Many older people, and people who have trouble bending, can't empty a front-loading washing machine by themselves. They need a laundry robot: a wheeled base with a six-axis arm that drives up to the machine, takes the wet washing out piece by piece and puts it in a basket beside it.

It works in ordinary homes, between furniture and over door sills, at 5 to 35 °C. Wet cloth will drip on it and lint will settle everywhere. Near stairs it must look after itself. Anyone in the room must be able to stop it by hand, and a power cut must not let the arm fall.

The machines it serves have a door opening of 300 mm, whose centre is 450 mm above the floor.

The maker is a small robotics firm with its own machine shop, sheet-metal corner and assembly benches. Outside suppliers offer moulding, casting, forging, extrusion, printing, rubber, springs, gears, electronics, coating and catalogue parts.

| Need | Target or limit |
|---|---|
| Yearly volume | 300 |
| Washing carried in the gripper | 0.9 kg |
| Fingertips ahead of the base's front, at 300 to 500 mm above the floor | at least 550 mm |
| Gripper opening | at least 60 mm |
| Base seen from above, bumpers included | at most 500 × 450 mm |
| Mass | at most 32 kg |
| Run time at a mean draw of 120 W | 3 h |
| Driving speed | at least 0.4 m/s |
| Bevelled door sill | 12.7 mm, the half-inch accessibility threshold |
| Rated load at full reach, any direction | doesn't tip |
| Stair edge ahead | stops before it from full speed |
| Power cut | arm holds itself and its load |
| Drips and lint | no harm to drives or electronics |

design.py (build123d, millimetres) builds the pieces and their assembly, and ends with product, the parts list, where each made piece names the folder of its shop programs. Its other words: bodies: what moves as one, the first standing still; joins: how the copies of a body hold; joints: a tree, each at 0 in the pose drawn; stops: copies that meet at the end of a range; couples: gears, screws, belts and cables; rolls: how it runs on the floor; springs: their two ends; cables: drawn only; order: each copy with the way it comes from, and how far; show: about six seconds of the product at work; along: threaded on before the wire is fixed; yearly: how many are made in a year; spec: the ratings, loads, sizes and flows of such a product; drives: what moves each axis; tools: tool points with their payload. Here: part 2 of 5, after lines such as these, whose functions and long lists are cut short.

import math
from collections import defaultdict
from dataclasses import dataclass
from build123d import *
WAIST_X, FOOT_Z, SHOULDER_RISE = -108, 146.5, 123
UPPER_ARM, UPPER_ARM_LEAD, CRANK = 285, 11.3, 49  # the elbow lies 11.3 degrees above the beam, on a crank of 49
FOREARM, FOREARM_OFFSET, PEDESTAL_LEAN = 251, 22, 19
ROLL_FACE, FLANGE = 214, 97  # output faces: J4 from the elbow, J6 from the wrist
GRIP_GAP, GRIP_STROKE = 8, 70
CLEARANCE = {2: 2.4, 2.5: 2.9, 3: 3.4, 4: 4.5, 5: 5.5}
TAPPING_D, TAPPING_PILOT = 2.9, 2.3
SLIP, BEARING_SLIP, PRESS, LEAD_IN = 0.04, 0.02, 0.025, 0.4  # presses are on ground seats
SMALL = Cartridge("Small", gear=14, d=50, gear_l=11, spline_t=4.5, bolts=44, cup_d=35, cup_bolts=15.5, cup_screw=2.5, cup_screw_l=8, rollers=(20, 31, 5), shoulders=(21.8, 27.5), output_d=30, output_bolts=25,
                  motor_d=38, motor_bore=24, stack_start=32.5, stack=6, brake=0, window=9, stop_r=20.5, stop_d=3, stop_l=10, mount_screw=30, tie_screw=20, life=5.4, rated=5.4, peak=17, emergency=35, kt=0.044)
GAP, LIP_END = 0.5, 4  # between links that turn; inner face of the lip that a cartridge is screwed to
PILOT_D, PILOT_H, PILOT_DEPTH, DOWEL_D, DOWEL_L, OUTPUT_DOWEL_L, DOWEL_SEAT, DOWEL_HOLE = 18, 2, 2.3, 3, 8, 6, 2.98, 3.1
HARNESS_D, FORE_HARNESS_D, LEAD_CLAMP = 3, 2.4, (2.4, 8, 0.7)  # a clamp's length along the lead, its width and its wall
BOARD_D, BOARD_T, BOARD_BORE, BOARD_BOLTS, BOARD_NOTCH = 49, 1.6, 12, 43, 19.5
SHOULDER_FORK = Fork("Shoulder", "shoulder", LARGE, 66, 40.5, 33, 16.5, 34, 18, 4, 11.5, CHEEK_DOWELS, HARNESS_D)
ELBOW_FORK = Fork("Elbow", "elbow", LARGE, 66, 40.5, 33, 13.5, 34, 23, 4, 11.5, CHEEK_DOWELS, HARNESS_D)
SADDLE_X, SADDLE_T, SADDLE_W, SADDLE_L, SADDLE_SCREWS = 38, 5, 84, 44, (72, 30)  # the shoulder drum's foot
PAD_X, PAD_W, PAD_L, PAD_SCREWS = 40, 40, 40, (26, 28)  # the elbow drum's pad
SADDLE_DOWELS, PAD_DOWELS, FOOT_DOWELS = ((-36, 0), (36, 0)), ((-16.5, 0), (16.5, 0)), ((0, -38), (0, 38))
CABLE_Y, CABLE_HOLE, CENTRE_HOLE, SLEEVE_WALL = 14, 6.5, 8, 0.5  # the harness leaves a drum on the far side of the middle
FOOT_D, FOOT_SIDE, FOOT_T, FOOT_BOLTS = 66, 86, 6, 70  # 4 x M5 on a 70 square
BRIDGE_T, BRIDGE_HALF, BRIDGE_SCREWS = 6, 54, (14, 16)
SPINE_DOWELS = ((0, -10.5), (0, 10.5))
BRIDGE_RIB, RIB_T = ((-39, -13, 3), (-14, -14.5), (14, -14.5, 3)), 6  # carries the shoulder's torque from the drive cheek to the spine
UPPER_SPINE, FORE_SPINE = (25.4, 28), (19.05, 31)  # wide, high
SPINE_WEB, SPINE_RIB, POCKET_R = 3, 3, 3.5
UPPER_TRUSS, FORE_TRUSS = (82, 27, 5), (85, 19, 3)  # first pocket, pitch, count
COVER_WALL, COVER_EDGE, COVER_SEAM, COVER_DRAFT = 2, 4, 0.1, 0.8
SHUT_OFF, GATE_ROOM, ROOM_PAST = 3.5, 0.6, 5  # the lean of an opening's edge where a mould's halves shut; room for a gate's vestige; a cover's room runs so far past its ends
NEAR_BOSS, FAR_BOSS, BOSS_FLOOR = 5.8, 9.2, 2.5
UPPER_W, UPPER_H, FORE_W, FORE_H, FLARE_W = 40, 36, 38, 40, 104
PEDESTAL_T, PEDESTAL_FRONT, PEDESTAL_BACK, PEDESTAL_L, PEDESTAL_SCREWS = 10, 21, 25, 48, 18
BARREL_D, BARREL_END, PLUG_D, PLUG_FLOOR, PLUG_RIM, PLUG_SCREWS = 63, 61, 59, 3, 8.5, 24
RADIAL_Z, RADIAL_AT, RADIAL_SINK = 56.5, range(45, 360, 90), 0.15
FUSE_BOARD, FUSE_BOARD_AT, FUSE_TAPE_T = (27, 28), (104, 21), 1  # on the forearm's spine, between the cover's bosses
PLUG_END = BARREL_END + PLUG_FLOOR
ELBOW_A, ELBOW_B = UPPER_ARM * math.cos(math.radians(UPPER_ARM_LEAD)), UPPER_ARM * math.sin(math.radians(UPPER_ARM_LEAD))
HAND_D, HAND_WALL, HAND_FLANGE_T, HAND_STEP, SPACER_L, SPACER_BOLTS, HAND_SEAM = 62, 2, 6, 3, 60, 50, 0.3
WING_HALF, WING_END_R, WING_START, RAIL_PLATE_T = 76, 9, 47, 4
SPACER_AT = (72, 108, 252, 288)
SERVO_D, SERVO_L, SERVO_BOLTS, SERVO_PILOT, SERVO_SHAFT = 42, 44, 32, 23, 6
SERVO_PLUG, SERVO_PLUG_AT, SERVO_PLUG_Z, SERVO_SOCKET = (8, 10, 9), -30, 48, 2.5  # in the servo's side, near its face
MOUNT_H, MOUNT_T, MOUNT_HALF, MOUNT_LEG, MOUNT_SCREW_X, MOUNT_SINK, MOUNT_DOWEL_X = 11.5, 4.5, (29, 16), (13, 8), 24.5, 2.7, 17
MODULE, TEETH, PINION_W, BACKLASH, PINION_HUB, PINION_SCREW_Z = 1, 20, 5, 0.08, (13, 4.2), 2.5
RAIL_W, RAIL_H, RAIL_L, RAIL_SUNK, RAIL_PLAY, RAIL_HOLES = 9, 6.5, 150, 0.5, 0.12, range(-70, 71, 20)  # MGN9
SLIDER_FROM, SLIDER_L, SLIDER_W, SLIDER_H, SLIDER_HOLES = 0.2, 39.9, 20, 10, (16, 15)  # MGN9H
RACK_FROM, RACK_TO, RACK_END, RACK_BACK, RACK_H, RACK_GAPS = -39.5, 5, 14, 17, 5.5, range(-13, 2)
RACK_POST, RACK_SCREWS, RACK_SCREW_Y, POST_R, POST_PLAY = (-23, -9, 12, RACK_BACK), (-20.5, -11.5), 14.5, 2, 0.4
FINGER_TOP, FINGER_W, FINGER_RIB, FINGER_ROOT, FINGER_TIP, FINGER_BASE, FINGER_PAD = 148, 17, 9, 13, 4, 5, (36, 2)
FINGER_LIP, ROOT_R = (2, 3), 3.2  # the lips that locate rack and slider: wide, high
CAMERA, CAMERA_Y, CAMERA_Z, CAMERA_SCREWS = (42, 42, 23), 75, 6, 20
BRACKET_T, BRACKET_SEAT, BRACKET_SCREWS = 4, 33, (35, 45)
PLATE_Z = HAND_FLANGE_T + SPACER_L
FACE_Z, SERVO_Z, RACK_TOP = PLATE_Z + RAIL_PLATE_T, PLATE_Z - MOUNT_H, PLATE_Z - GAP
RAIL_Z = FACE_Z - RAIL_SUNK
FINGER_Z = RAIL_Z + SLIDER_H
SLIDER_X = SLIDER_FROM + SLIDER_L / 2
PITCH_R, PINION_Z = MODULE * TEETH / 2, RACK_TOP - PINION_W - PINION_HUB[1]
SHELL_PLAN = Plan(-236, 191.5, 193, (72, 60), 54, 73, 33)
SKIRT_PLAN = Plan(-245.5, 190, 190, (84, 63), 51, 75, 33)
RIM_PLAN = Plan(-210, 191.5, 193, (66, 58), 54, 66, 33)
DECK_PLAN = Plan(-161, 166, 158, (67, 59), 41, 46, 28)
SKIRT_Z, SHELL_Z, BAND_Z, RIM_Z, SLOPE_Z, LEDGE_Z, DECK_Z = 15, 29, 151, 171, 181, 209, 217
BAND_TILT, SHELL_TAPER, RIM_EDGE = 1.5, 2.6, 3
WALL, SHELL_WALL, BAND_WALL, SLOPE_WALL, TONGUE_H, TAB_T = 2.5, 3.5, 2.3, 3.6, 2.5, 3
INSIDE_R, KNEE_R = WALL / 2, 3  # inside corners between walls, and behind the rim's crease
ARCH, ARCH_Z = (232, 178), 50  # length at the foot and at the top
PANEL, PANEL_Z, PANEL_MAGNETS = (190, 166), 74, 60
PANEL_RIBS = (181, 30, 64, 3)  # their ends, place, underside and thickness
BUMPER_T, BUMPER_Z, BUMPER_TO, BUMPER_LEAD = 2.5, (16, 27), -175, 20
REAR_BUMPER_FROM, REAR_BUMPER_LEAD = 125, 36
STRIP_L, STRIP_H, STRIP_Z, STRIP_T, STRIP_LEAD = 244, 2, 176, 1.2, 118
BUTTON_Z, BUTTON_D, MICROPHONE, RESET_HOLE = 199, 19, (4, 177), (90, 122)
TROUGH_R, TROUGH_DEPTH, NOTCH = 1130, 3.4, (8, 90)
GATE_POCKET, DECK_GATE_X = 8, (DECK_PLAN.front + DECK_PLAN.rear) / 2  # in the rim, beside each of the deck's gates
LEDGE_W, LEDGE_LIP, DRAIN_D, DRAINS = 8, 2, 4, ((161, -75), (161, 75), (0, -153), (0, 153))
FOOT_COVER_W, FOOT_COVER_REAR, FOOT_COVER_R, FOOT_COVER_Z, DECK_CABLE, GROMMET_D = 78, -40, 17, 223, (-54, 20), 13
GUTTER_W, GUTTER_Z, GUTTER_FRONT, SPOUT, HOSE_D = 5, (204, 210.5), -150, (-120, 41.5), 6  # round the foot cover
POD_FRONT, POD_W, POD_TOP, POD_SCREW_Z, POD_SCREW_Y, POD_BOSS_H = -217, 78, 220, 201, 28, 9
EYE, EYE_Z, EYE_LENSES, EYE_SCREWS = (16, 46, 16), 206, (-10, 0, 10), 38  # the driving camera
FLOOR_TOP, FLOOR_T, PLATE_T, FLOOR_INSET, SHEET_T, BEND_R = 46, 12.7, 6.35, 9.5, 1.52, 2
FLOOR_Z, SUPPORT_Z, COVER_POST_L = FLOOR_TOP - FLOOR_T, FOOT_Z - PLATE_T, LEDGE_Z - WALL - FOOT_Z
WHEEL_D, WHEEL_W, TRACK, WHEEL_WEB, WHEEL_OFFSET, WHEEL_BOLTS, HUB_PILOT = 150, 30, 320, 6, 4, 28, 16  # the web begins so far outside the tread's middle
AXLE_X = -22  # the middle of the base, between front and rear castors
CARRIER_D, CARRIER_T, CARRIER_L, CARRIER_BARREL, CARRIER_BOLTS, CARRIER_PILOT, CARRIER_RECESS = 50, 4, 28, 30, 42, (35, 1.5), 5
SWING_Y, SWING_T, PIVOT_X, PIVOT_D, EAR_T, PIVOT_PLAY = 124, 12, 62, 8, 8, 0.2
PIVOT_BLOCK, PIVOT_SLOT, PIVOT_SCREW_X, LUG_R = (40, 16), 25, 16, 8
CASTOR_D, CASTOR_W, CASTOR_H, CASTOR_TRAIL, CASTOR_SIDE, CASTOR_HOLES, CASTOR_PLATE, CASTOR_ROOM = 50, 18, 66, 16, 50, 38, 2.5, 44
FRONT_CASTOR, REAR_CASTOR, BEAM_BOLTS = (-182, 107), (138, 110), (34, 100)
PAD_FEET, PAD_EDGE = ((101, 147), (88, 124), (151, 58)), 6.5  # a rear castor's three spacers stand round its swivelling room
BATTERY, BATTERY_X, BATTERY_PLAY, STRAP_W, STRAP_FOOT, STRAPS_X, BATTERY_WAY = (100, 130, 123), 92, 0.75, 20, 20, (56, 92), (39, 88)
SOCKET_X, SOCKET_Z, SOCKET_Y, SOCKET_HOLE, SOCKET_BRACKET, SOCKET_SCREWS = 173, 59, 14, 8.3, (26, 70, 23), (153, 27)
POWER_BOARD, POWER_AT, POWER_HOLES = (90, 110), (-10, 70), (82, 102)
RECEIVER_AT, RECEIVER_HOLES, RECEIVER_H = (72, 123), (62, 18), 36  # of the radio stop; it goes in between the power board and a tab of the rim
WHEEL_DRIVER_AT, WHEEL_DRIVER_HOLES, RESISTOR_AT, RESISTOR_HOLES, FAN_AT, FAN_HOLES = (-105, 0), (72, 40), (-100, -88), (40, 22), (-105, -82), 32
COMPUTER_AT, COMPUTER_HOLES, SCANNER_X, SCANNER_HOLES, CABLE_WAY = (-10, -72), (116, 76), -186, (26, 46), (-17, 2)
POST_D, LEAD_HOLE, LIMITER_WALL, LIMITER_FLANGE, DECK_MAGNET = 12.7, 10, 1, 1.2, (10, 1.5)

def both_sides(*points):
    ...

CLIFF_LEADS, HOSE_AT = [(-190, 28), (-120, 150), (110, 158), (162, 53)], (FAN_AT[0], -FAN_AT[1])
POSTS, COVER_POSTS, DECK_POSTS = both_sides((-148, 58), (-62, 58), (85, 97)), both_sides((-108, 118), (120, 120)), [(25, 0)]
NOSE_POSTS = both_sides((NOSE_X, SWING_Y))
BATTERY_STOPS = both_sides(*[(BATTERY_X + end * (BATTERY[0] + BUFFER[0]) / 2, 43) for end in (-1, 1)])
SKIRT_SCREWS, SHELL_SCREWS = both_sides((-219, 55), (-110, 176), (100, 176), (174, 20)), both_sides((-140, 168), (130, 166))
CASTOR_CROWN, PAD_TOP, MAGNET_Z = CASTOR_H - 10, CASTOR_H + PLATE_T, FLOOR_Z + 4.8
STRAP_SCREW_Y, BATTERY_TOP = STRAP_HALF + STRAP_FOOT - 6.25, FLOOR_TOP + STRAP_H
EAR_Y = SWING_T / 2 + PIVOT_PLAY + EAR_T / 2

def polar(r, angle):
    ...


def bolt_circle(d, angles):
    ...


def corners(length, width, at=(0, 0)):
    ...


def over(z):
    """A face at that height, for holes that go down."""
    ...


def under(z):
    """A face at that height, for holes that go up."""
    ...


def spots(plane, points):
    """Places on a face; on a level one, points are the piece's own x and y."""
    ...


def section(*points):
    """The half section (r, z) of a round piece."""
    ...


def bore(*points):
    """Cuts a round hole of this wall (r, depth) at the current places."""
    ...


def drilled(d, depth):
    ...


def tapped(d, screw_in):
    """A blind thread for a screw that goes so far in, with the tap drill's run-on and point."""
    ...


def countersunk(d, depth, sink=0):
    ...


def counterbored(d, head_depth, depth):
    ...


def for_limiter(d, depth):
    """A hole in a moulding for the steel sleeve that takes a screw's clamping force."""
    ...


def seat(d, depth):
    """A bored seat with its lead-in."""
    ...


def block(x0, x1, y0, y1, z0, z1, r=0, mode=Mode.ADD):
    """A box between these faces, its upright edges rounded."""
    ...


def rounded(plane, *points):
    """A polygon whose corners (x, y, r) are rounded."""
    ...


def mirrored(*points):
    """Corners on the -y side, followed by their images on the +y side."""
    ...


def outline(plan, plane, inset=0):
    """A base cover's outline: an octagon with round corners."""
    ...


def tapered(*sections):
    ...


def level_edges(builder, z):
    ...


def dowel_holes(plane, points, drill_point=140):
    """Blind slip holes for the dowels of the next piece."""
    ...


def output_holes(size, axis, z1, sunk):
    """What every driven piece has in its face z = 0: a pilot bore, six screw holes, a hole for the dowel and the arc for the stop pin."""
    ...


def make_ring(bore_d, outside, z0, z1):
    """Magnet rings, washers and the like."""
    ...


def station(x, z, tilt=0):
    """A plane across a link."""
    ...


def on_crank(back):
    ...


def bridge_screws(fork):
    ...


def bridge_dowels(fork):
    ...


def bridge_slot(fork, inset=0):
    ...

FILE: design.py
def make_bridge(fork):
    """Joins a fork's cheeks to the spine; z = 0 bears on the cheeks, +x is the far side."""
    with BuildPart() as bridge:
        block(-BRIDGE_HALF, BRIDGE_HALF, -fork.half, fork.half, 0, BRIDGE_T, r=3)
        if fork is SHOULDER_FORK:
            extrude(rounded(over(BRIDGE_T), *mirrored(*BRIDGE_RIB)), RIB_T)
        with spots(over(BRIDGE_T), bridge_screws(fork)):
            countersunk(4, BRIDGE_T)
        with spots(under(0), corners(*BRIDGE_SCREWS)):
            countersunk(4, BRIDGE_T + RIB_T)
        with spots(under(0), [*bridge_dowels(fork), *SPINE_DOWELS]):
            drilled(DOWEL_SEAT, BRIDGE_T + RIB_T)
        extrude(bridge_slot(fork), BRIDGE_T, mode=Mode.SUBTRACT)
    return bridge.part


def truss(first, pitch, count, middle):
    """Where a spine's pockets lie: x, z, and which way each points."""
    return [(first + k * pitch, middle, (-1) ** k) for k in range(count)]


def cover_screws(pockets):
    return [(x, z - 3 * way) for x, z, way in pockets[::2]]


UPPER_POCKETS, FORE_POCKETS = truss(*UPPER_TRUSS, 0), truss(*FORE_TRUSS, FOREARM_OFFSET - 1)
UPPER_ENDS = [station(SHOULDER_FORK.base + BRIDGE_T + RIB_T, 0, 180), station(*on_crank(ELBOW_FORK.base + BRIDGE_T), CRANK)]
FORE_ENDS = [station(*polar(PAD_X + PEDESTAL_T, PEDESTAL_LEAN), PEDESTAL_LEAN + 180), station(ROLL_FACE - PLUG_END, FOREARM_OFFSET)]


def spine(side_view, size, pockets, pitch):
    """A beam with three-cornered pockets in both sides"""
    (wide, high), depth = size, (size[0] - SPINE_WEB) / 2
    rise = high / 2 - SPINE_RIB
    with BuildPart() as beam:
        extrude(side_view, wide / 2, both=True)
        for x, z, way in pockets:
            for face in (wide / 2, depth - wide / 2):
                extrude(rounded(Plane.XZ.offset(face), (x - pitch + 3.5, z - way * rise, POCKET_R), (x + pitch - 3.5, z - way * rise, POCKET_R), (x, z + way * (rise + 1), POCKET_R)),
                        depth, dir=(0, 1, 0), mode=Mode.SUBTRACT)
        with spots(Plane.XZ.offset(wide / 2), cover_screws(pockets)):
            drilled(CLEARANCE[3], wide)
    return beam.part


def end_corners(end, high):
    """The lower and upper corner of a spine's end, seen from the side."""
    return sorted(((p.X, p.Z) for p in (end.from_local_coords((0, k * high / 2)) for k in (-1, 1))), key=lambda p: p[1])


def make_upper_spine():
    half, knee = UPPER_SPINE[1] / 2, ELBOW_A - ELBOW_B / math.tan(math.radians(CRANK))
    (low0, high0), (low1, high1) = (end_corners(end, 2 * half) for end in UPPER_ENDS)
    mitre = half * math.tan(math.radians(CRANK / 2))
    with BuildPart() as beam:
        add(spine(rounded(Plane.XZ, low0, (knee + mitre, -half, 42), low1, high1, (knee - mitre, half, 14), high0), UPPER_SPINE, UPPER_POCKETS, UPPER_TRUSS[1]))
        for face in (UPPER_SPINE[0] / 2, -SPINE_WEB / 2):
            with BuildSketch(Plane.XZ.offset(face)):
                with Locations((knee - 2.5, 2.8)):
                    SlotOverall(37, 18, rotation=CRANK / 2)
            extrude(amount=(SPINE_WEB - UPPER_SPINE[0]) / 2, mode=Mode.SUBTRACT)
        for end in UPPER_ENDS:
            with spots(end, corners(*BRIDGE_SCREWS)):
                tapped(4, 8)
            dowel_holes(end, SPINE_DOWELS, drill_point=118)
    return beam.part


def make_forearm_spine():
    half, middle = FORE_SPINE[1] / 2, FORE_POCKETS[0][1]
    (low0, high0), (low1, high1) = end_corners(FORE_ENDS[0], 2 * half - 1), end_corners(FORE_ENDS[1], 2 * half + 2)
    with BuildPart() as beam:
        add(spine(rounded(Plane.XZ, low0, (63, middle - half, 20), low1, high1, (125, middle + half, 20), (58, middle + half, 40), high0), FORE_SPINE, FORE_POCKETS, FORE_TRUSS[1]))
        for end, apart, screw_in in zip(FORE_ENDS, (PEDESTAL_SCREWS, PLUG_SCREWS), (6, 7)):
            with spots(end, [(0, -apart / 2), (0, apart / 2)]):
                tapped(4, screw_in)
    return beam.part


def make_pedestal():
    """The forearm's collar on the elbow drum; +x is the back of the arm, +y the far side."""
    with BuildPart() as collar:
        extrude(rounded(Plane.XY, *mirrored((-PEDESTAL_FRONT, -PEDESTAL_L / 2, 3), (PEDESTAL_BACK, -PEDESTAL_L / 2, 13))), PEDESTAL_T)
        with spots(over(PEDESTAL_T), corners(*PAD_SCREWS)):
            counterbored(4, 4.2, PEDESTAL_T)
        with spots(under(0), [(-PEDESTAL_SCREWS / 2, 0), (PEDESTAL_SCREWS / 2, 0)]):
            countersunk(4, PEDESTAL_T)
        with spots(under(0), [(0, CABLE_Y)]):
            drilled(CABLE_HOLE, PEDESTAL_T)
        with spots(under(0), PAD_DOWELS):
            drilled(DOWEL_SEAT, PEDESTAL_T)
    return collar.part


# Rows of a link's skin: x, z, tilt, width, height, and the side wall as measured across
UPPER_SKIN = [(SHOULDER_FORK.base + BRIDGE_T + 0.2, 0, 0, FLARE_W, UPPER_H, 2), (45, 0, 0, FLARE_W, UPPER_H, 2.4), (48, 0, 0, 98, UPPER_H, 3.2), (65, 0, 0, 48, UPPER_H, 3.2), (69, 0, 0, 42, UPPER_H, 2.4),
              (74, 0, 0, UPPER_W, UPPER_H, 2), (214, 0, 0, UPPER_W, UPPER_H, 2), (226, 1.5, 17, 42, 38, 2), (235, 7.5, 35, 46, 40, 2.6),
              (*on_crank(48), CRANK, 74, 42, 3.6), (*on_crank(42.5), CRANK, 100, 45, 4), (*on_crank(ELBOW_FORK.base + BRIDGE_T + 0.2), CRANK, FLARE_W, 46, 2)]
FORE_SKIN = [(*polar(PAD_X + PEDESTAL_T + 0.2, PEDESTAL_LEAN), PEDESTAL_LEAN, FORE_W, 38, 2), (57, 19.3, 11, FORE_W, 39, 2), (66, 20.6, 4, FORE_W, FORE_H, 2), (76, 21, 0, FORE_W, FORE_H, 2),
             (138, 21.5, 0, FORE_W, FORE_H, 2), (ROLL_FACE - PLUG_END - GATE_ROOM, FOREARM_OFFSET, 0, FORE_W + 2, FORE_H + 2, 2)]


def skin(rows, hollow=False):
    """A link's outer body, or the room inside it: a box with broken, softened edges, drafted from the seam. The room's two mouths lean more, for the mould to shut on."""
    sections = []
    for k, (x, z, tilt, wide, high, side) in enumerate(rows):
        w, ridge, c = wide / 2 - side * hollow, high / 2 - COVER_WALL * hollow, COVER_EDGE - hollow
        mouth = hollow * ((k == len(rows) - 1) - (k == 0))
        h = ridge - (w - c) * math.tan(math.radians(SHUT_OFF if mouth else COVER_DRAFT))
        for past in sorted({0, mouth * ROOM_PAST}):
            sections.append(rounded(station(x, z, tilt).offset(past), *mirrored((-w, c - h, 2.5), (c - w, -h, 2.5), (0, -ridge), (w - c, -h, 2.5), (w, c - h, 2.5))))
    return tapered(*sections)


def seam_face(side, y=COVER_SEAM):
    return Plane((0, side * y, 0), (1, 0, 0), (0, side, 0))


def half_skin(rows, side, hollow=False):
    """What lies on one side of the seam, its ends drafted. The room's ends slope out from the crown to the seam."""
    with BuildPart() as half:
        add(skin(rows, hollow))
        split(bisect_by=seam_face(side))
        for row, outward in ((rows[0], -1), (rows[-1], 1)):
            end, crown, lean = station(*row[:3]), Vector(0, side * row[3] / 2 * hollow, 0), SHUT_OFF if hollow else COVER_DRAFT
            split(bisect_by=Plane(end.origin + crown, z_dir=end.z_dir * outward + Vector(0, side * math.tan(math.radians(lean)), 0)), keep=Keep.BOTTOM)
    return half.part


def make_link_cover(rows, pockets, side, far):
    """Half of a link's skin. Screws from the far half go through the spine's web into the near half."""
    web, long = seam_face(side, SPINE_WEB / 2), min(row[3] for row in rows) / 2 - SPINE_WEB / 2
    places, slant = [(x, -side * z) for x, z in cover_screws(pockets)], long * math.tan(math.radians(COVER_DRAFT))
    with BuildPart() as cover:
        add(half_skin(rows, side))
        add(half_skin(rows, side, hollow=True), mode=Mode.SUBTRACT)
        with BuildSketch(web):
            with Locations(*places):
                Circle((FAR_BOSS if far else NEAR_BOSS) / 2)
        extrude(amount=long - 1, taper=-COVER_DRAFT)
        with Locations(*[web.location * Pos(x, y) * Rot(180, 0, 0) for x, y in places]):
            if far:
                bore((CLEARANCE[3] / 2, 0), (CLEARANCE[3] / 2, BOSS_FLOOR), (3, BOSS_FLOOR), (3 + slant, long + 1))
            else:
                bore((TAPPING_PILOT / 2 + 0.05, 0), (TAPPING_PILOT / 2 - 0.1, long - COVER_WALL - 0.3))
    return cover.part


def make_plug_cover():
    """The small cover at the shoulder's foot."""
    with BuildPart() as cover:
        block(23, 45, -41, -9, 0, 10.5, r=6)
        chamfer(cover.faces().sort_by(Axis.Z)[-1].edges(), 1.5)
        block(0, SADDLE_W / 2 + 0.3, -SADDLE_L / 2 - 0.3, 0, 0, SADDLE_T + 0.2, mode=Mode.SUBTRACT)
        block(0, 40, -19, 0, 0, 9.3, mode=Mode.SUBTRACT)
        block(0, 30, -SADDLE_L / 2 - 0.3, 0, 0, 11, mode=Mode.SUBTRACT)
        block(26, 41, -38, -25, 0, 8, r=3, mode=Mode.SUBTRACT)
    return cover.part


# ================================================================ gripper: x across, y up, z from the tool flange
def make_hand_flange():
    r, spigot = BARREL_D / 2, HAND_D / 2 - HAND_WALL - 0.15
    with BuildPart() as flange:
        revolve(section((CENTRE_HOLE / 2, 0), (r - 1.5, 0), (r, 1.5), (r, HAND_STEP), (spigot, HAND_STEP), (spigot, HAND_FLANGE_T - LEAD_IN), (spigot - LEAD_IN, HAND_FLANGE_T), (CENTRE_HOLE / 2, HAND_FLANGE_T)), Axis.Z)
        output_holes(SMALL, "tool roll", HAND_FLANGE_T, sunk=True)
        with spots(over(HAND_FLANGE_T), bolt_circle(SPACER_BOLTS, SPACER_AT)):
            drilled(3, HAND_FLANGE_T)
    return flange.part


def diamond(z, r, half=None, end_r=None):
    """The rail plate's outline, or a circle in the same eight parts."""
    turn = math.degrees(math.acos((r - end_r) / (half - end_r))) if half else 70
    x, y = polar(r, turn)
    ex, ey = polar(end_r, turn) if half else polar(r, 20)
    ex += half - end_r if half else 0
    edges = []
    for s in (1, -1):
        points = [(s * px, s * py, z) for px, py in ((ex, -ey), (half or r, 0), (ex, ey), polar(r, 45), (x, y), (0, r), (-x, y), polar(r, 135), (-ex, ey))]
        flank = lambda a, m, b: Edge.make_line(a, b) if half else Edge.make_three_point_arc(a, m, b)
        edges += [Edge.make_three_point_arc(*points[0:3]), flank(*points[2:5]), Edge.make_three_point_arc(*points[4:7]), flank(*points[6:9])]
    return Face(Wire(edges))


def make_hand_shell():
    r, w = HAND_D / 2, HAND_WALL
    with BuildPart() as shell:
        add(tapered(diamond(HAND_STEP, r), diamond(WING_START, r), diamond(PLATE_Z - 3, r, WING_HALF, WING_END_R), diamond(PLATE_Z - HAND_SEAM, r, WING_HALF, WING_END_R)))
        block(-8, 8, 23, BRACKET_SEAT, BRACKET_SCREWS[0] - 9, BRACKET_SCREWS[1] + 6)
        room = tapered(diamond(HAND_STEP - 1, r - w), diamond(WING_START + 1.5, r - w), diamond(PLATE_Z - 1.5, r - w, WING_HALF - w, WING_END_R - w), diamond(PLATE_Z + 1, r - w, WING_HALF - w, WING_END_R - w))
        add(room, mode=Mode.SUBTRACT)
        block(-4, 4, SERVO_D / 2 + 1.5, r - 1, BRACKET_SCREWS[0] - 4, BRACKET_SCREWS[1] + 4)
        with spots(Plane((0, BRACKET_SEAT, 0), (-1, 0, 0), (0, 1, 0)), [(0, z) for z in BRACKET_SCREWS]):
            drilled(TAPPING_PILOT, BRACKET_SEAT - SERVO_D / 2)
    return shell.part


def make_rail_plate():
    """Shuts the hand over pinion and racks. A rack's post comes out through a slot, whose outer end stops the open finger."""
    x0, x1, y0, y1 = RACK_POST
    with BuildPart() as plate:
        extrude(diamond(PLATE_Z, HAND_D / 2, WING_HALF, WING_END_R), RAIL_PLATE_T, dir=(0, 0, 1))
        block(-WING_HALF, WING_HALF, -(RAIL_W + RAIL_PLAY) / 2, (RAIL_W + RAIL_PLAY) / 2, RAIL_Z, FACE_Z, mode=Mode.SUBTRACT)  # locates the rail
        for side in (-1, 1):
            block(*sorted((side * (x0 - GAP), side * (x1 + GRIP_STROKE / 2))), *sorted((side * (y0 - POST_PLAY), side * (y1 + POST_PLAY))), PLATE_Z, FACE_Z, r=POST_R, mode=Mode.SUBTRACT)
        with spots(over(FACE_Z), bolt_circle(SPACER_BOLTS, SPACER_AT)):
            countersunk(3, RAIL_PLATE_T)
        with spots(over(RAIL_Z), [(x, 0) for x in (*RAIL_HOLES, -MOUNT_SCREW_X, MOUNT_SCREW_X)]):
            drilled(3, RAIL_PLATE_T)
        with spots(over(RAIL_Z), [(-MOUNT_DOWEL_X, 0), (MOUNT_DOWEL_X, 0)]):
            drilled(DOWEL_HOLE, RAIL_PLATE_T)
    return plate.part


def make_servo_mount():
    """Holds the servo behind the rail plate on two legs, between the racks"""
    (long, wide), (leg, half), floor = MOUNT_HALF, MOUNT_LEG, SERVO_Z + MOUNT_T
    with BuildPart() as mount:
        extrude(rounded(over(SERVO_Z), *mirrored((-long, -half, 2), (-long + half, -half, 7), (-leg - 1, -wide, 4), (leg + 1, -wide, 4), (long - half, -half, 7), (long, -half, 2))), MOUNT_T)
        for x0, x1 in ((-long, -leg), (leg, long)):
            block(x0, x1, -half, half, floor, PLATE_Z, r=2)
        with spots(under(SERVO_Z), [(0, 0)]):
            seat(SERVO_PILOT + SLIP, MOUNT_T)
        with spots(over(floor), bolt_circle(SERVO_BOLTS, RADIAL_AT)):
            countersunk(3, MOUNT_T)
        with spots(under(SERVO_Z), [(-MOUNT_SCREW_X, 0), (MOUNT_SCREW_X, 0)]):
            counterbored(3, MOUNT_SINK, MOUNT_H)
        with spots(over(PLATE_Z), [(-MOUNT_DOWEL_X, 0), (MOUNT_DOWEL_X, 0)]):
            drilled(DOWEL_SEAT, MOUNT_H)
    return mount.part


def make_pinion(teeth=True):
    """Module 1, 20 teeth, a tooth and the set screw on +x"""
    (hub, z), bore_r = PINION_HUB, SERVO_SHAFT / 2
    base, root, tip = PITCH_R * math.cos(math.radians(20)), PITCH_R - 1.25 * MODULE, PITCH_R + MODULE
    involute = lambda r: math.tan(math.acos(base / r)) - math.acos(base / r)
    half = lambda r: math.degrees((math.pi * MODULE / 2 - BACKLASH) / (2 * PITCH_R) + involute(PITCH_R) - involute(max(r, base)))
    radii = [base + (tip - base) * k / 4 for k in range(5)]
    with BuildPart() as pinion:
        revolve(section((bore_r + LEAD_IN, 0), (hub / 2 - 0.3, 0), (hub / 2, 0.3), (hub / 2, z), (tip, z), (tip, z + PINION_W), (bore_r, z + PINION_W), (bore_r, LEAD_IN)), Axis.Z)
        with Locations(Plane((hub / 2, 0, PINION_SCREW_Z), (0, 0, 1), (1, 0, 0))):
            drilled(3, hub / 2)
        with BuildSketch(over(z)) as gaps:
            with BuildLine():
                for at in (360 / TEETH * k for k in range(TEETH)):
                    for side in (-1, 1):
                        Line(polar(root, at + side * half(root)), polar(base, at + side * half(base)))
                        Spline(*[polar(r, at + side * half(r)) for r in radii])
                    ThreePointArc(polar(tip, at - half(tip)), polar(tip, at), polar(tip, at + half(tip)))
                    ThreePointArc(polar(root, at + half(root)), polar(root, at + 180 / TEETH), polar(root, at + 360 / TEETH - half(root)))
            wheel = make_face()
            Circle(tip + 1)
            add(wheel, mode=Mode.SUBTRACT)
        if teeth:
            extrude(gaps.sketch, PINION_W, dir=(0, 0, 1), mode=Mode.SUBTRACT)
    return pinion.part


def make_rack(teeth=True):
    """Runs behind the rail plate, hung from its finger by the post. Drawn with the finger shut, where a gap faces the pinion"""
    flank, half = math.tan(math.radians(20)), (math.pi * MODULE / 2 + BACKLASH) / 2
    tip, root, (x0, x1, _, _) = PITCH_R - MODULE, PITCH_R + 1.25 * MODULE, RACK_POST
    with BuildPart() as rack:
        extrude(rounded(over(RACK_TOP), (RACK_FROM, tip), (RACK_TO, tip), (RACK_TO, RACK_END), (x1, RACK_BACK), (x0, RACK_BACK), (RACK_FROM, RACK_END)), -RACK_H)
        block(*RACK_POST, RACK_TOP, FINGER_Z, r=POST_R)
        if teeth:
            with BuildSketch(over(RACK_TOP)):
                with Locations(*[(k * math.pi * MODULE, 0) for k in RACK_GAPS]):
                    Polygon(*[(side * (half + flank * (PITCH_R - y)), y) for side, y in ((-1, tip), (1, tip), (1, root), (-1, root))], align=None)
            extrude(amount=-RACK_H, mode=Mode.SUBTRACT)
        with spots(over(FINGER_Z), [(x, RACK_SCREW_Y) for x in RACK_SCREWS]):
            tapped(2, 5)
    return rack.part


def make_finger():
    """Drawn shut; x = 0 is the gripping face of its pad. One lip bears on the slider's side and one on the rack's back, and so they set the mesh."""
    face, top, heel, low, (x0, x1, y0, y1) = FINGER_PAD[1], FINGER_Z + FINGER_BASE, SLIDER_X + SLIDER_HOLES[0] / 2 + 4, FINGER_Z - FINGER_LIP[1], RACK_POST
    blade = lambda root: rounded(Plane.XZ, (face, FINGER_Z), (heel, FINGER_Z), (heel, top), (face + root, top, ROOT_R), (face + FINGER_TIP, FINGER_TOP, 2.5), (face, FINGER_TOP))
    with BuildPart() as finger:
        extrude(blade(FINGER_TIP), FINGER_W / 2, both=True)
        extrude(blade(FINGER_ROOT), FINGER_RIB / 2, both=True)
        block(face, heel, GAP - y0, SLIDER_W / 2, FINGER_Z, top)
        block(face, heel, SLIDER_W / 2, y0, low, top)  # the arm to the rack
        extrude(rounded(Plane.XZ.offset(-y0), (x0, FINGER_Z), (x1 + 2, FINGER_Z, 7), (face, low), (heel, low), (heel, top), (x0, top)), y0 - y1)
        block(x0, heel, y1, y1 + FINGER_LIP[0], low, top)
        for d, points in ((3, corners(*SLIDER_HOLES, (SLIDER_X, 0))), (2, [(x, RACK_SCREW_Y) for x in RACK_SCREWS])):
            with spots(over(top), points):
                drilled(CLEARANCE[d], FINGER_BASE)
    return finger.part


def make_finger_pad():
    with BuildPart() as pad:
        block(-FINGER_PAD[0] / 2, FINGER_PAD[0] / 2, -FINGER_W / 2, FINGER_W / 2, 0, FINGER_PAD[1], r=2)
    return pad.part


def make_camera_bracket():
    half, back, top = CAMERA[0] / 2, CAMERA_Z - BRACKET_T, CAMERA_Y + CAMERA[1] / 2 + 1
    foot, sill = BRACKET_SEAT + BRACKET_T, CAMERA_Y - CAMERA[1] / 2 - 0.5
    deck = Plane((0, foot, 0), (-1, 0, 0), (0, 1, 0))
    with BuildPart() as bracket:
        extrude(rounded(over(back), (-half, BRACKET_SEAT), (half, BRACKET_SEAT), (half, top, 6), (-half, top, 6)), BRACKET_T)
        extrude(rounded(deck, (-half, back), (half, back), (half, 24, 8), (11, 54, 6), (-11, 54, 6), (-half, 24, 8)), -BRACKET_T)
        block(-14, 14, foot, sill - 1.5, back, CAMERA_Z, r=2, mode=Mode.SUBTRACT)
        for x in (-half, 14):  # gussets
            extrude(rounded(Plane.YZ.offset(x), (foot, CAMERA_Z), (sill, CAMERA_Z), (sill, CAMERA_Z + 1.5), (foot, CAMERA_Z + 5)), half - 14, dir=(1, 0, 0))
        with spots(under(back), [(0, CAMERA_Y + k * CAMERA_SCREWS / 2) for k in (-1, 1)]):
            countersunk(3, BRACKET_T)
        with spots(deck, [(0, z) for z in BRACKET_SCREWS]):
            drilled(CLEARANCE[3], BRACKET_T)
    return bracket.part


def make_wrist_camera():
    half, front = CAMERA[0] / 2, CAMERA_Z + CAMERA[2]
    with BuildPart() as camera:
        block(-half, half, CAMERA_Y - half, CAMERA_Y + half, CAMERA_Z, front, r=6)
        fillet(camera.faces().sort_by(Axis.Z)[-1].edges(), 1.5)
        with spots(over(front), [(-9, CAMERA_Y), (9, CAMERA_Y)]):
            bore((6.5, 0), (5, 1.5))
        with spots(under(CAMERA_Z), [(0, CAMERA_Y + k * CAMERA_SCREWS / 2) for k in (-1, 1)]):
            drilled(3, 5.5)
    return camera.part


def make_plug(length, width, height):
    """A moulded plug or cap, standing on z = 0."""
    with BuildPart() as plug:
        block(-length / 2, length / 2, -width / 2, width / 2, 0, height, r=1.5)
        chamfer(plug.faces().sort_by(Axis.Z)[-1].edges(), 0.8)
    return plug.part


def make_sleeve(d, length):
    """Lines a hole of that size where the harness passes"""
    return make_ring(d - 2 * SLEEVE_WALL, d - SLIP, 0, length)


def make_lead_clamp(d, lift=0):
    """Holds a lead along x, so far over the face z = 0"""
    long, wide, wall = LEAD_CLAMP
    with BuildPart() as clamp:
        with BuildSketch(Plane.YZ):
            Rectangle(wide, wall, align=(Align.CENTER, Align.MIN))
            Rectangle(d + 2 * wall, lift + d / 2, align=(Align.CENTER, Align.MIN))
            with Locations((0, lift + d / 2)):
                Circle(d / 2 + wall)
                Circle(d / 2, mode=Mode.SUBTRACT)
                if not lift:
                    Rectangle(d, d, align=(Align.CENTER, Align.MAX), mode=Mode.SUBTRACT)
        extrude(amount=long / 2, both=True)
        split(bisect_by=Plane.XY)
    return clamp.part


def make_fuse_board(thick=BOARD_T):
    """Also the tape under it"""
    with BuildPart() as board:
        block(-FUSE_BOARD[0] / 2, FUSE_BOARD[0] / 2, -FUSE_BOARD[1] / 2, FUSE_BOARD[1] / 2, 0, thick, r=2)
    return board.part


def make_cable_clip():
    """Self-adhesive, for a 5 mm cable along x."""
    with BuildPart() as clip:
        block(-6, 6, -7, 7, 0, 1.5, r=2)
        with BuildSketch(Plane.YZ):
            with Locations((0, 4.2)):
                Circle(4.1)
                Circle(2.6, mode=Mode.SUBTRACT)
            with Locations((0, 8)):
                Rectangle(3, 4, mode=Mode.SUBTRACT)
        extrude(amount=3.5, both=True)
    return clip.part

def servo_socket():
    """The floor of the socket in the servo's side; x runs along the servo."""
    return Plane((*polar(SERVO_D / 2 - SERVO_SOCKET, SERVO_PLUG_AT), SERVO_PLUG_Z), (0, 0, 1), (*polar(1, SERVO_PLUG_AT), 0))


def make_servo_case():
    with BuildPart() as case:
        revolve(section((0, SERVO_Z - SERVO_L), (SERVO_D / 2 - 1, SERVO_Z - SERVO_L), (SERVO_D / 2, SERVO_Z - SERVO_L + 1), (SERVO_D / 2, SERVO_Z), (SERVO_PILOT / 2, SERVO_Z), (SERVO_PILOT / 2, SERVO_Z + 1.5),
                        (4.03, SERVO_Z + 1.5), (4.03, SERVO_Z - 12), (0, SERVO_Z - 12)), Axis.Z)
        with spots(over(SERVO_Z), bolt_circle(SERVO_BOLTS, RADIAL_AT)):
            drilled(3, 6)
        with BuildSketch(servo_socket()):
            RectangleRounded(*SERVO_PLUG[:2], 1.5)
        extrude(amount=SERVO_SOCKET, mode=Mode.SUBTRACT)
    return case.part


def make_servo_shaft():
    r, end = SERVO_SHAFT / 2 - 0.01, PINION_Z + PINION_HUB[1] + PINION_W
    with BuildPart() as shaft:
        revolve(section((0, SERVO_Z - 11.9), (4, SERVO_Z - 11.9), (4, PINION_Z), (r, PINION_Z), (r, end), (0, end)), Axis.Z)
        block(SERVO_SHAFT / 2 - 0.5, 4, -4, 4, PINION_Z + 0.5, end, mode=Mode.SUBTRACT)
    return shaft.part


def make_rail():
    with BuildPart() as rail:
        block(-RAIL_L / 2, RAIL_L / 2, -RAIL_W / 2, RAIL_W / 2, RAIL_Z, RAIL_Z + RAIL_H)
        for y in (-RAIL_W / 2, RAIL_W / 2 - 0.7):  # ball tracks
            block(-RAIL_L / 2, RAIL_L / 2, y, y + 0.7, RAIL_Z + 3.8, RAIL_Z + 5.4, mode=Mode.SUBTRACT)
        with spots(over(RAIL_Z + RAIL_H), [(x, 0) for x in RAIL_HOLES]):
            counterbored(3, 3.5, RAIL_H)
    return rail.part


def make_slider():
    x0, x1, y = SLIDER_FROM, SLIDER_FROM + SLIDER_L, RAIL_W / 2 + 0.03
    with BuildPart() as slider:
        block(x0, x1, -SLIDER_W / 2, SLIDER_W / 2, RAIL_Z + 2, FINGER_Z)
        block(x0, x1, -y, y, RAIL_Z, RAIL_Z + RAIL_H + 0.03, mode=Mode.SUBTRACT)
        for y0 in (-y, y - 0.7):
            block(x0, x1, y0, y0 + 0.7, RAIL_Z + 3.83, RAIL_Z + 5.37)
        with spots(over(FINGER_Z), corners(*SLIDER_HOLES, (SLIDER_X, 0))):
            drilled(3, 3.5)
    return slider.part


# ================================================================ base covers, in the robot's frame
BAND_PLANE = Plane((0, 0, BAND_Z), (math.cos(math.radians(BAND_TILT)), 0, math.sin(math.radians(BAND_TILT))), (-math.sin(math.radians(BAND_TILT)), 0, math.cos(math.radians(BAND_TILT))))
SKIRT_INSET = SHELL_TAPER + SHELL_WALL + 0.3


def skirt_room():
    """What the skirt's core forms: its inside, from below, and a notch for each bumper strip's leads."""
    with BuildPart() as room:
        add(tapered(outline(SKIRT_PLAN, over(SKIRT_Z), WALL), outline(SKIRT_PLAN, over(SHELL_Z - WALL), WALL + 0.3)))
        fillet(level_edges(room, SHELL_Z - WALL), INSIDE_R)
        add(tapered(outline(SHELL_PLAN, over(SHELL_Z - WALL - 1), SKIRT_INSET + WALL), outline(SHELL_PLAN, over(FLOOR_Z - WALL), SKIRT_INSET + WALL + 0.4)))
        fillet(level_edges(room, FLOOR_Z - WALL), INSIDE_R)
        for x, y in ((SKIRT_PLAN.front - 1, BUMPER_LEAD), (SKIRT_PLAN.rear + 1 - 2 * WALL, REAR_BUMPER_LEAD)):
            block(x, x + 2 * WALL, y - 1.5, y + 1.5, SKIRT_Z, SKIRT_Z + 3)
    return room.part


def skirt_foot(inset=0):
    return [outline(SKIRT_PLAN, over(SKIRT_Z), inset), outline(SKIRT_PLAN, over(SHELL_Z - 1.5), inset + 0.3)]


def make_skirt():
    """The black foot of the base, 15 above the floor: it carries the bumper strips and the cliff sensors, and backs the wheel arches."""
    with BuildPart() as skirt:
        add(tapered(*skirt_foot(), outline(SKIRT_PLAN, over(SHELL_Z - 0.2), 1.6)))
        add(tapered(outline(SHELL_PLAN, over(SHELL_Z - 1), SKIRT_INSET), outline(SHELL_PLAN, over(ARCH_Z + 2), SKIRT_INSET + 0.4)))
        add(tapered(outline(SHELL_PLAN, over(FLOOR_Z), FLOOR_INSET - 0.5), outline(SHELL_PLAN, over(ARCH_Z + 3), FLOOR_INSET - 0.7)), mode=Mode.SUBTRACT)
        for end in (-1, 1):
            extrude(rounded(Plane.XZ, (end * 122, FLOOR_Z), (end * 260, FLOOR_Z), (end * 260, ARCH_Z + 5), (end * 118, ARCH_Z + 5)), 200, both=True, mode=Mode.SUBTRACT)
        add(skirt_room(), mode=Mode.SUBTRACT)
        with BuildSketch(over(FLOOR_Z)):  # leaves a flange under the floor plate, clear of the castors
            with Locations(*both_sides(FRONT_CASTOR, REAR_CASTOR)):
                Circle(CASTOR_ROOM + 2)
            add(outline(SHELL_PLAN, Plane.XY, FLOOR_INSET + 0.2), mode=Mode.INTERSECT)
            add(outline(SHELL_PLAN, Plane.XY, 24))
        extrude(amount=4, both=True, mode=Mode.SUBTRACT)
        block(AXLE_X - WHEEL_D / 2, AXLE_X + WHEEL_D / 2, -180, 180, FLOOR_Z - WALL, FLOOR_Z, r=5, mode=Mode.SUBTRACT)
        with spots(over(FLOOR_Z), SKIRT_SCREWS):
            for_limiter(4, WALL)
    return skirt.part


def make_bumper_strip(x0, x1):
    """A switch along the whole nose or the whole rear, which closes wherever it is pressed."""
    with BuildPart() as strip:
        add(tapered(*skirt_foot(-BUMPER_T)))
        add(tapered(*skirt_foot()), mode=Mode.SUBTRACT)
        block(x0, x1, -SKIRT_PLAN.half - 10, SKIRT_PLAN.half + 10, *BUMPER_Z, mode=Mode.INTERSECT)
    return strip.part


def shell_body(inset=0):
    return tapered(outline(SHELL_PLAN, over(SHELL_Z), SHELL_TAPER + inset), outline(SHELL_PLAN, BAND_PLANE, inset))


def shell_room():
    """What the shell's core forms: its inside, from the top down to the floor plate."""
    return tapered(outline(SHELL_PLAN, over(FLOOR_TOP), SHELL_WALL + 2.1), outline(SHELL_PLAN, BAND_PLANE.offset(TONGUE_H), SHELL_WALL))


def panel_outline(gap):
    return rounded(Plane.YZ.offset(SHELL_PLAN.rear - 10), (gap - PANEL[0] / 2, SHELL_Z), (PANEL[0] / 2 - gap, SHELL_Z), (PANEL[1] / 2 + 3 - gap, PANEL_Z - gap, 12), (gap - PANEL[1] / 2 - 3, PANEL_Z - gap, 12))


def arch_outline():
    return rounded(Plane.XZ, (-ARCH[0] / 2 - 4, SHELL_Z - 3), (ARCH[0] / 2 + 4, SHELL_Z - 3), (ARCH[1] / 2, ARCH_Z, 30), (-ARCH[1] / 2, ARCH_Z, 30))


def make_shell(drill=True):
    with BuildPart() as tabs:  # screwed to the floor plate
        with BuildSketch(over(FLOOR_TOP)):
            for x, y in SHELL_SCREWS:
                SlotCenterPoint((x + math.copysign(10, x), y + math.copysign(10, y)), (x, y), 18)
        extrude(amount=TAB_T)
        add(shell_body(1), mode=Mode.INTERSECT)
    with BuildPart() as shell:
        add(shell_body())
        add(tapered(outline(SHELL_PLAN, BAND_PLANE.offset(-1), BAND_WALL + 0.2), outline(SHELL_PLAN, BAND_PLANE.offset(TONGUE_H), BAND_WALL + 0.3)))
        add(shell_room(), mode=Mode.SUBTRACT)
        add(tapered(outline(SHELL_PLAN, over(SHELL_Z), SHELL_WALL + 1.7), outline(SHELL_PLAN, over(FLOOR_TOP), SHELL_WALL + 2.1)), mode=Mode.SUBTRACT)
        add(tabs.part)
        extrude(arch_outline(), 200, both=True, mode=Mode.SUBTRACT)
        extrude(panel_outline(0), 20, mode=Mode.SUBTRACT)
        with spots(over(FLOOR_TOP + TAB_T), SHELL_SCREWS):
            for_limiter(4, TAB_T)
        if drill:
            with spots(Plane.YZ.offset(SHELL_PLAN.rear), [RESET_HOLE]):
                drilled(2.2, 6)
    return shell.part


def make_rear_panel():
    """Flush in the shell; two magnets hold it to the floor plate's edge. A push on its top tips the lower edge out to the fingers,
    until two ribs meet the socket bracket, 3 short of the main switch."""
    edge = Plane((SHELL_PLAN.rear - FLOOR_INSET, 0, MAGNET_Z), (0, -1, 0), (-1, 0, 0))
    places = [(-PANEL_MAGNETS, 0), (PANEL_MAGNETS, 0)]
    with BuildPart() as panel:
        extrude(panel_outline(0.5), 20)
        add(shell_body(), mode=Mode.INTERSECT)
        add(shell_body(WALL), mode=Mode.SUBTRACT)
        with BuildSketch(edge):
            with Locations(*places):
                Circle(4.4)
        extrude(amount=-6)
        with spots(edge, places):
            drilled(6.1, 3)
        x, y, z, thick = PANEL_RIBS
        for side in (-1, 1):
            block(x, SHELL_PLAN.rear - WALL - 1, side * y - 2 * thick, side * y + 2 * thick, z, z + thick)
    return panel.part


def band_room():
    return tapered(outline(SHELL_PLAN, BAND_PLANE, BAND_WALL), outline(SHELL_PLAN, BAND_PLANE.offset(TONGUE_H + 0.5), BAND_WALL + 0.1), outline(RIM_PLAN, over(RIM_Z), BAND_WALL + 1.2))


def make_band():
    """Tinted, but clear to infrared: the scanner and the rear sensors look out through it."""
    with BuildPart() as band:
        add(tapered(outline(SHELL_PLAN, BAND_PLANE), outline(SHELL_PLAN, BAND_PLANE.offset(TONGUE_H + 1.5), 0.1), outline(RIM_PLAN, over(RIM_Z), 0.8)))
        add(band_room(), mode=Mode.SUBTRACT)
    return band.part


def band_inside(y):
    """The band's inner face at the rear, in the middle of its clear height; x runs up it and z points astern."""
    low, high = BAND_PLANE.offset(TONGUE_H + 0.5).from_local_coords((SHELL_PLAN.rear - BAND_WALL - 0.1, y)), Vector(RIM_PLAN.rear - BAND_WALL - 1.2, y, RIM_Z)
    up = high - low
    return Plane((low + high) / 2, up, (up.Z, 0, -up.X))


def rim_body(inset=0):
    return tapered(outline(RIM_PLAN, over(RIM_Z), inset), outline(RIM_PLAN, over(SLOPE_Z), inset + 0.3), outline(DECK_PLAN, over(DECK_Z), inset - RIM_EDGE))


def rim_room():
    """What the rim's core forms: its inside, up to the ledge."""
    with BuildPart() as room:
        add(rim_body(SLOPE_WALL))
        fillet(level_edges(room, SLOPE_Z), KNEE_R)
        split(bisect_by=over(LEDGE_Z + 0.5), keep=Keep.BOTTOM)
        add(tapered(outline(DECK_PLAN, over(LEDGE_Z - WALL), -2.4), outline(DECK_PLAN, over(LEDGE_Z + 1), -2.5)), mode=Mode.SUBTRACT)
    return room.part


def slope(end, z):
    """The middle of the rim's slope at the front (-1) or the rear (1), at that height; x runs up the slope."""
    low, high = (RIM_PLAN.rear - 0.3, DECK_PLAN.rear + RIM_EDGE) if end > 0 else (RIM_PLAN.front + 0.3, DECK_PLAN.front - RIM_EDGE)
    up = Vector(high - low, 0, DECK_Z - SLOPE_Z)
    return Plane(Vector(low, 0, SLOPE_Z) + up * (z - SLOPE_Z) / up.Z, up, Vector(up.Z, 0, -up.X) * end)


def slope_wall(end):
    return SLOPE_WALL * abs(slope(end, SLOPE_Z).z_dir.X)


RIM_HOLES = [(slope(1, BUTTON_Z).location, BUTTON_D + 0.5, 4),
             *[(slope(-1, POD_SCREW_Z).location * Pos(0, y), d, 3) for y, d in ((-POD_SCREW_Y, CLEARANCE[3]), (0, 12), (POD_SCREW_Y, CLEARANCE[3]))],
             *[(Plane((MICROPHONE[0], side * RIM_PLAN.half, MICROPHONE[1]), (1, 0, 0), (0, side, 0)).location, 2.2, 5) for side in (-1, 1)],
             (Plane((RIM_PLAN.rear - STRIP_T, -STRIP_LEAD, STRIP_Z), (0, 1, 0), (1, 0, 0)).location, 2.2, 4)]  # the last is for the light strip's lead


def strip_groove():
    with BuildPart() as groove:
        with BuildSketch(Plane.YZ.offset(RIM_PLAN.rear - STRIP_T - 0.3)):
            with Locations((0, STRIP_Z)):
                SlotOverall(STRIP_L + 0.2, STRIP_H + 0.2)
        extrude(amount=3)
    return groove.part


def make_rim(drill=True):
    with BuildPart() as rim:
        add(rim_body())
        add(rim_room(), mode=Mode.SUBTRACT)
        add(tapered(outline(DECK_PLAN, over(LEDGE_Z), -0.3), outline(DECK_PLAN, over(DECK_Z), -0.5)), mode=Mode.SUBTRACT)
        with BuildSketch(over(LEDGE_Z)):  # pockets for the vestiges of the deck's gates
            with Locations((DECK_GATE_X, 0)):
                Rectangle(GATE_POCKET, 2 * (DECK_PLAN.half + GATE_ROOM))
        extrude(amount=DECK_Z - LEDGE_Z, taper=-COVER_DRAFT, mode=Mode.SUBTRACT)
        with BuildSketch(over(LEDGE_Z)):  # a ledge for the deck, with four tabs
            add(outline(DECK_PLAN, Plane.XY, LEDGE_W + LEDGE_LIP))
            for x, y in COVER_POSTS:
                SlotCenterPoint((x + math.copysign(15, x), y + math.copysign(15, y)), (x, y), 22, mode=Mode.SUBTRACT)
        extrude(amount=-WALL, mode=Mode.SUBTRACT)
        with BuildSketch(over(LEDGE_Z)):  # a lip makes it a gutter, which drains over the wheels and the rear castors
            add(outline(DECK_PLAN, Plane.XY, LEDGE_W))
            add(outline(DECK_PLAN, Plane.XY, LEDGE_W + LEDGE_LIP), mode=Mode.SUBTRACT)
        extrude(amount=LEDGE_LIP)
        with spots(over(LEDGE_Z), DRAINS):
            drilled(DRAIN_D, WALL)
        with spots(over(LEDGE_Z), COVER_POSTS):
            for_limiter(5, WALL)
        add(strip_groove(), mode=Mode.SUBTRACT)
        for place, d, depth in RIM_HOLES * drill:
            with Locations(place):
                drilled(d, depth)
    return rim.part


def trough(deeper=0):
    """The shallow hollow in which the folded arm lies."""
    return Solid.make_cylinder(TROUGH_R + deeper, 400, Plane((-200, 0, DECK_Z - TROUGH_DEPTH + TROUGH_R), (0, 0, 1), (1, 0, 0)))


def foot_cover_plan(z, front, grown=0):
    half = FOOT_COVER_W / 2 + grown
    return rounded(over(z), *mirrored((front, -half, 5), (FOOT_COVER_REAR + grown, -half, FOOT_COVER_R + grown)))


def deck_room():
    return tapered(outline(DECK_PLAN, over(LEDGE_Z), 2), outline(DECK_PLAN, over(DECK_Z - WALL), 2.2)) - trough(WALL)


def make_deck():
    """The lid of the base. It lies in the rim on four magnets; lifted by its notch, it slides off to the rear from round the foot cover."""
    with BuildPart() as deck:
        add(tapered(outline(DECK_PLAN, over(LEDGE_Z)), outline(DECK_PLAN, over(DECK_Z), 0.2)))
        add(trough(), mode=Mode.SUBTRACT)
        add(deck_room(), mode=Mode.SUBTRACT)
        block(DECK_PLAN.rear - NOTCH[0] / 2 - 1, DECK_PLAN.rear + NOTCH[0], -NOTCH[1] / 2, NOTCH[1] / 2, LEDGE_Z, DECK_Z, r=3, mode=Mode.SUBTRACT)
        add(tapered(foot_cover_plan(LEDGE_Z, DECK_PLAN.front - 10, GAP), foot_cover_plan(DECK_Z, DECK_PLAN.front - 10, GAP + 0.2)), mode=Mode.SUBTRACT)
    return deck.part


def make_foot_cover():
    """Its collar is sealed to the arm's foot. A gutter under the deck's edge takes the drips to a hose"""
    (low, high), front, wall = GUTTER_Z, DECK_PLAN.front + GAP, 2
    with BuildPart() as cover:
        extrude(foot_cover_plan(low, front), FOOT_COVER_Z - low)
        fillet(cover.faces().sort_by(Axis.Z)[-1].edges(), 4)
        with BuildPart():
            extrude(foot_cover_plan(low, GUTTER_FRONT, GUTTER_W + wall), high - low)
            extrude(foot_cover_plan(low + wall, GUTTER_FRONT + wall, GUTTER_W), high - low, mode=Mode.SUBTRACT)
        extrude(foot_cover_plan(low, front + wall + GAP, -wall - GAP), FOOT_COVER_Z - low - wall, mode=Mode.SUBTRACT)
        block(front, GUTTER_FRONT, -FOOT_COVER_W, FOOT_COVER_W, low, LEDGE_Z + LEDGE_LIP + GAP, mode=Mode.SUBTRACT)
        with BuildSketch(over(FOOT_COVER_Z - wall)):
            with Locations((WAIST_X, 0)):
                Circle(FOOT_D / 2 + wall)
        extrude(amount=-8)
        with BuildSketch(over(low + 1)):
            with Locations(SPOUT):
                Circle(HOSE_D / 2 + 1.5)
        extrude(amount=-7)
        with spots(under(low - 6), [SPOUT]):
            bore((HOSE_D / 2, 0), (HOSE_D / 2, 6), (DRAIN_D / 2, 6), (DRAIN_D / 2, 6 + wall))
        with spots(over(FOOT_COVER_Z), [(WAIST_X, 0)]):
            drilled(FOOT_D + 0.4, 10)
        with spots(over(FOOT_COVER_Z), [DECK_CABLE]):
            drilled(GROMMET_D, wall)
    return cover.part


def make_grommet():
    """Slit, so that it goes round the camera's cable behind its plug; z = 0 is the foot cover's top."""
    r = GROMMET_D / 2
    with BuildPart() as grommet:
        revolve(section((2.5, -3.5), (r + 0.4, -3.5), (r + 1.2, -2), (r, -2), (r, 0), (r + 1.5, 0), (r + 1, 1.2), (2.5, 2)), Axis.Z)
    return grommet.part


def make_camera_pod():
    """Stands on the rim's front slope, level with the deck."""
    rear, half, face = DECK_PLAN.front - RIM_EDGE, POD_W / 2, Plane((POD_FRONT, 0, EYE_Z), (0, -1, 0), (-1, 0, 0))
    rests = slope(-1, POD_SCREW_Z)
    screws = [(0, -POD_SCREW_Y), (0, POD_SCREW_Y)]
    with BuildPart() as pod:
        extrude(rounded(Plane.XZ, (POD_FRONT, SLOPE_Z + 0.5), (rear + 20, SLOPE_Z + 0.5), (rear + 20, DECK_Z - 1), (POD_FRONT, POD_TOP)), half, both=True)
        fillet([e for e in pod.edges() if e.center().Z > SLOPE_Z + 1 and e.center().X < rear], 5)
        extrude(rounded(Plane.XZ, (POD_FRONT + 2, SLOPE_Z + 2.5), (rear - 6, SLOPE_Z + 2.5), (rear - 6, DECK_Z - 2), (POD_FRONT + 2, POD_TOP - 2.5)), half - 3, both=True, mode=Mode.SUBTRACT)
        with BuildSketch(rests):
            for _, y in screws:
                with Locations((0, y + math.copysign(3, y))):
                    Rectangle(7, 13)
        extrude(amount=POD_BOSS_H)
        split(bisect_by=rests)
        with Locations(*[rests.location * Pos(x, y) * Rot(180, 0, 0) for x, y in screws]):
            drilled(TAPPING_PILOT, POD_BOSS_H)
        with spots(face, [(y, 0) for y in EYE_LENSES]):
            drilled(8, 2)
        with spots(face, [(-EYE_SCREWS / 2, 0), (EYE_SCREWS / 2, 0)]):
            drilled(CLEARANCE[2], 2)
    return pod.part


# ================================================================ chassis
POWER_SCREWS, WHEEL_DRIVER_SCREWS, FAN_SCREWS = corners(*POWER_HOLES, POWER_AT), corners(*WHEEL_DRIVER_HOLES, WHEEL_DRIVER_AT), corners(FAN_HOLES, FAN_HOLES, FAN_AT)
COMPUTER_SCREWS, RESISTOR_SCREWS, BEAM_SCREWS = corners(*COMPUTER_HOLES[::-1], COMPUTER_AT), corners(*RESISTOR_HOLES, RESISTOR_AT)[::3], corners(*BEAM_BOLTS, (FRONT_CASTOR[0], 0))
RECEIVER_SCREWS = corners(*RECEIVER_HOLES, RECEIVER_AT)[::3]
PIVOT_SCREWS, STRAP_SCREWS = corners(2 * PIVOT_SCREW_X, 2 * EAR_Y), both_sides(*[(x, STRAP_SCREW_Y) for x in STRAPS_X])
CASTOR_FEET = BEAM_SCREWS + both_sides(*PAD_FEET)
FLOOR_THREADS = {5: [*CASTOR_FEET, *BATTERY_STOPS], 4: [*SKIRT_SCREWS, *SHELL_SCREWS, *STRAP_SCREWS, *both_sides(SOCKET_SCREWS)]}


def castor_notch(x, y):
    """The room in which a castor swivels, open to the plate's corner."""
    r, ahead, out = CASTOR_ROOM, math.copysign(1, x), math.copysign(1, y)
    return rounded(Plane.XY, *[(x + ahead * a, y + out * b, *more) for a, b, *more in ((-r, -r, r - 1), (2 * r, -r), (2 * r, 2 * r), (4, 2 * r), (4, r), (-r, r, r - 1))])


def make_floor_plate():
    """The whole frame of the running gear. It keeps the weight low: against the stretched, loaded arm the base has 14 N m to spare ahead, and over 20 astern."""
    with BuildPart() as plate:
        with BuildSketch(over(FLOOR_Z)):
            add(outline(SHELL_PLAN, Plane.XY, FLOOR_INSET))
            with Locations(*both_sides((AXLE_X, TRACK / 2 + 10))):  # wheel wells
                RectangleRounded(WHEEL_D + 8, 60, 6, mode=Mode.SUBTRACT)
            with Locations(*both_sides((AXLE_X, SWING_Y + 10))):
                RectangleRounded(CARRIER_D, 44, 6, mode=Mode.SUBTRACT)
            with Locations(*both_sides((PIVOT_X, SWING_Y))):  # the swing arms' lugs go through here
                RectangleRounded(PIVOT_SLOT, SWING_T + 1.5, 3, mode=Mode.SUBTRACT)
            for x, y in both_sides(FRONT_CASTOR, REAR_CASTOR):
                add(castor_notch(x, y), mode=Mode.SUBTRACT)
            with Locations(*both_sides(*CLIFF_LEADS), HOSE_AT):
                Circle(LEAD_HOLE / 2, mode=Mode.SUBTRACT)
        extrude(amount=FLOOR_T)
        for d, points in (*FLOOR_THREADS.items(), (CLEARANCE[5], POSTS), (CLEARANCE[4], both_sides(*[(PIVOT_X + x, SWING_Y + y) for x, y in PIVOT_SCREWS]))):
            with spots(over(FLOOR_TOP), points):
                drilled(d, FLOOR_T)
        with spots(over(FLOOR_TOP), WHEEL_DRIVER_SCREWS + RESISTOR_SCREWS):
            tapped(3, 6)
    return plate.part


def make_castor_beam():
    """Stands on spacers over the floor plate, and carries both front castors."""
    (x, y), half = FRONT_CASTOR, CASTOR_SIDE / 2
    with BuildPart() as beam:
        block(x - half, x + half, -y - half, y + half, CASTOR_H, PAD_TOP, r=6)
        for d, points in ((5, both_sides(*corners(CASTOR_HOLES, CASTOR_HOLES, FRONT_CASTOR))), (CLEARANCE[5], BEAM_SCREWS)):
            with spots(over(PAD_TOP), points):
                drilled(d, PLATE_T)
    return beam.part


def make_castor_pad():
    """Stands on three spacers and carries a rear castor, on whose axis it is drawn; turned over, it fits the other side."""
    (x, y), half, e = REAR_CASTOR, CASTOR_SIDE / 2, PAD_EDGE
    (ax, ay), (bx, by), (cx, cy) = feet = [(fx - x, fy - y) for fx, fy in PAD_FEET]
    with BuildPart() as pad:
        extrude(rounded(Plane.XY, (half, half, 6), (ax - e + 2, ay + e + 3, 6), (bx - e - 2, by - 2, 6), (-half, -half, 6), (cx - e, -half - 12, 10), (cx - e, cy - e, 6), (cx + e, cy - e, 6), (half, -half)),
                PLATE_T / 2, both=True)
        for d, points in ((5, corners(CASTOR_HOLES, CASTOR_HOLES)), (CLEARANCE[5], feet)):
            with spots(over(PLATE_T / 2), points):
                drilled(d, PLATE_T)
    return pad.part


def make_support_plate():
    """Carries the arm, the computer and the power board; the battery lifts out between its wings."""
    x, y = BATTERY_WAY
    with BuildPart() as plate:
        with BuildSketch(over(SUPPORT_Z)):
            add(rounded(Plane.XY, *mirrored((-214, -45, 10), (-118, -140, 15), (135, -140, 10), (135, -y, 3), (x, -y, 8))))
            with Locations((WAIST_X, 0), (SCANNER_X, 0), FAN_AT, HOSE_AT):
                Circle(19, mode=Mode.SUBTRACT)
            with Locations(*both_sides(COMPUTER_AT)):
                RectangleRounded(56, 80, 12, mode=Mode.SUBTRACT)
            with Locations(CABLE_WAY):
                RectangleRounded(50, 20, 8, mode=Mode.SUBTRACT)
        extrude(amount=PLATE_T)
        for d, points in ((5, corners(FOOT_BOLTS, FOOT_BOLTS, (WAIST_X, 0))), (3, COMPUTER_SCREWS + FAN_SCREWS + RECEIVER_SCREWS), (2.5, POWER_SCREWS), (DOWEL_HOLE, [(WAIST_X + x, y) for x, y in FOOT_DOWELS]),
                          (CLEARANCE[5], POSTS + COVER_POSTS + DECK_POSTS + NOSE_POSTS), (CLEARANCE[3], corners(*SCANNER_HOLES, (SCANNER_X, 0)))):
            with spots(over(FOOT_Z), points):
                drilled(d, PLATE_T)
    return plate.part
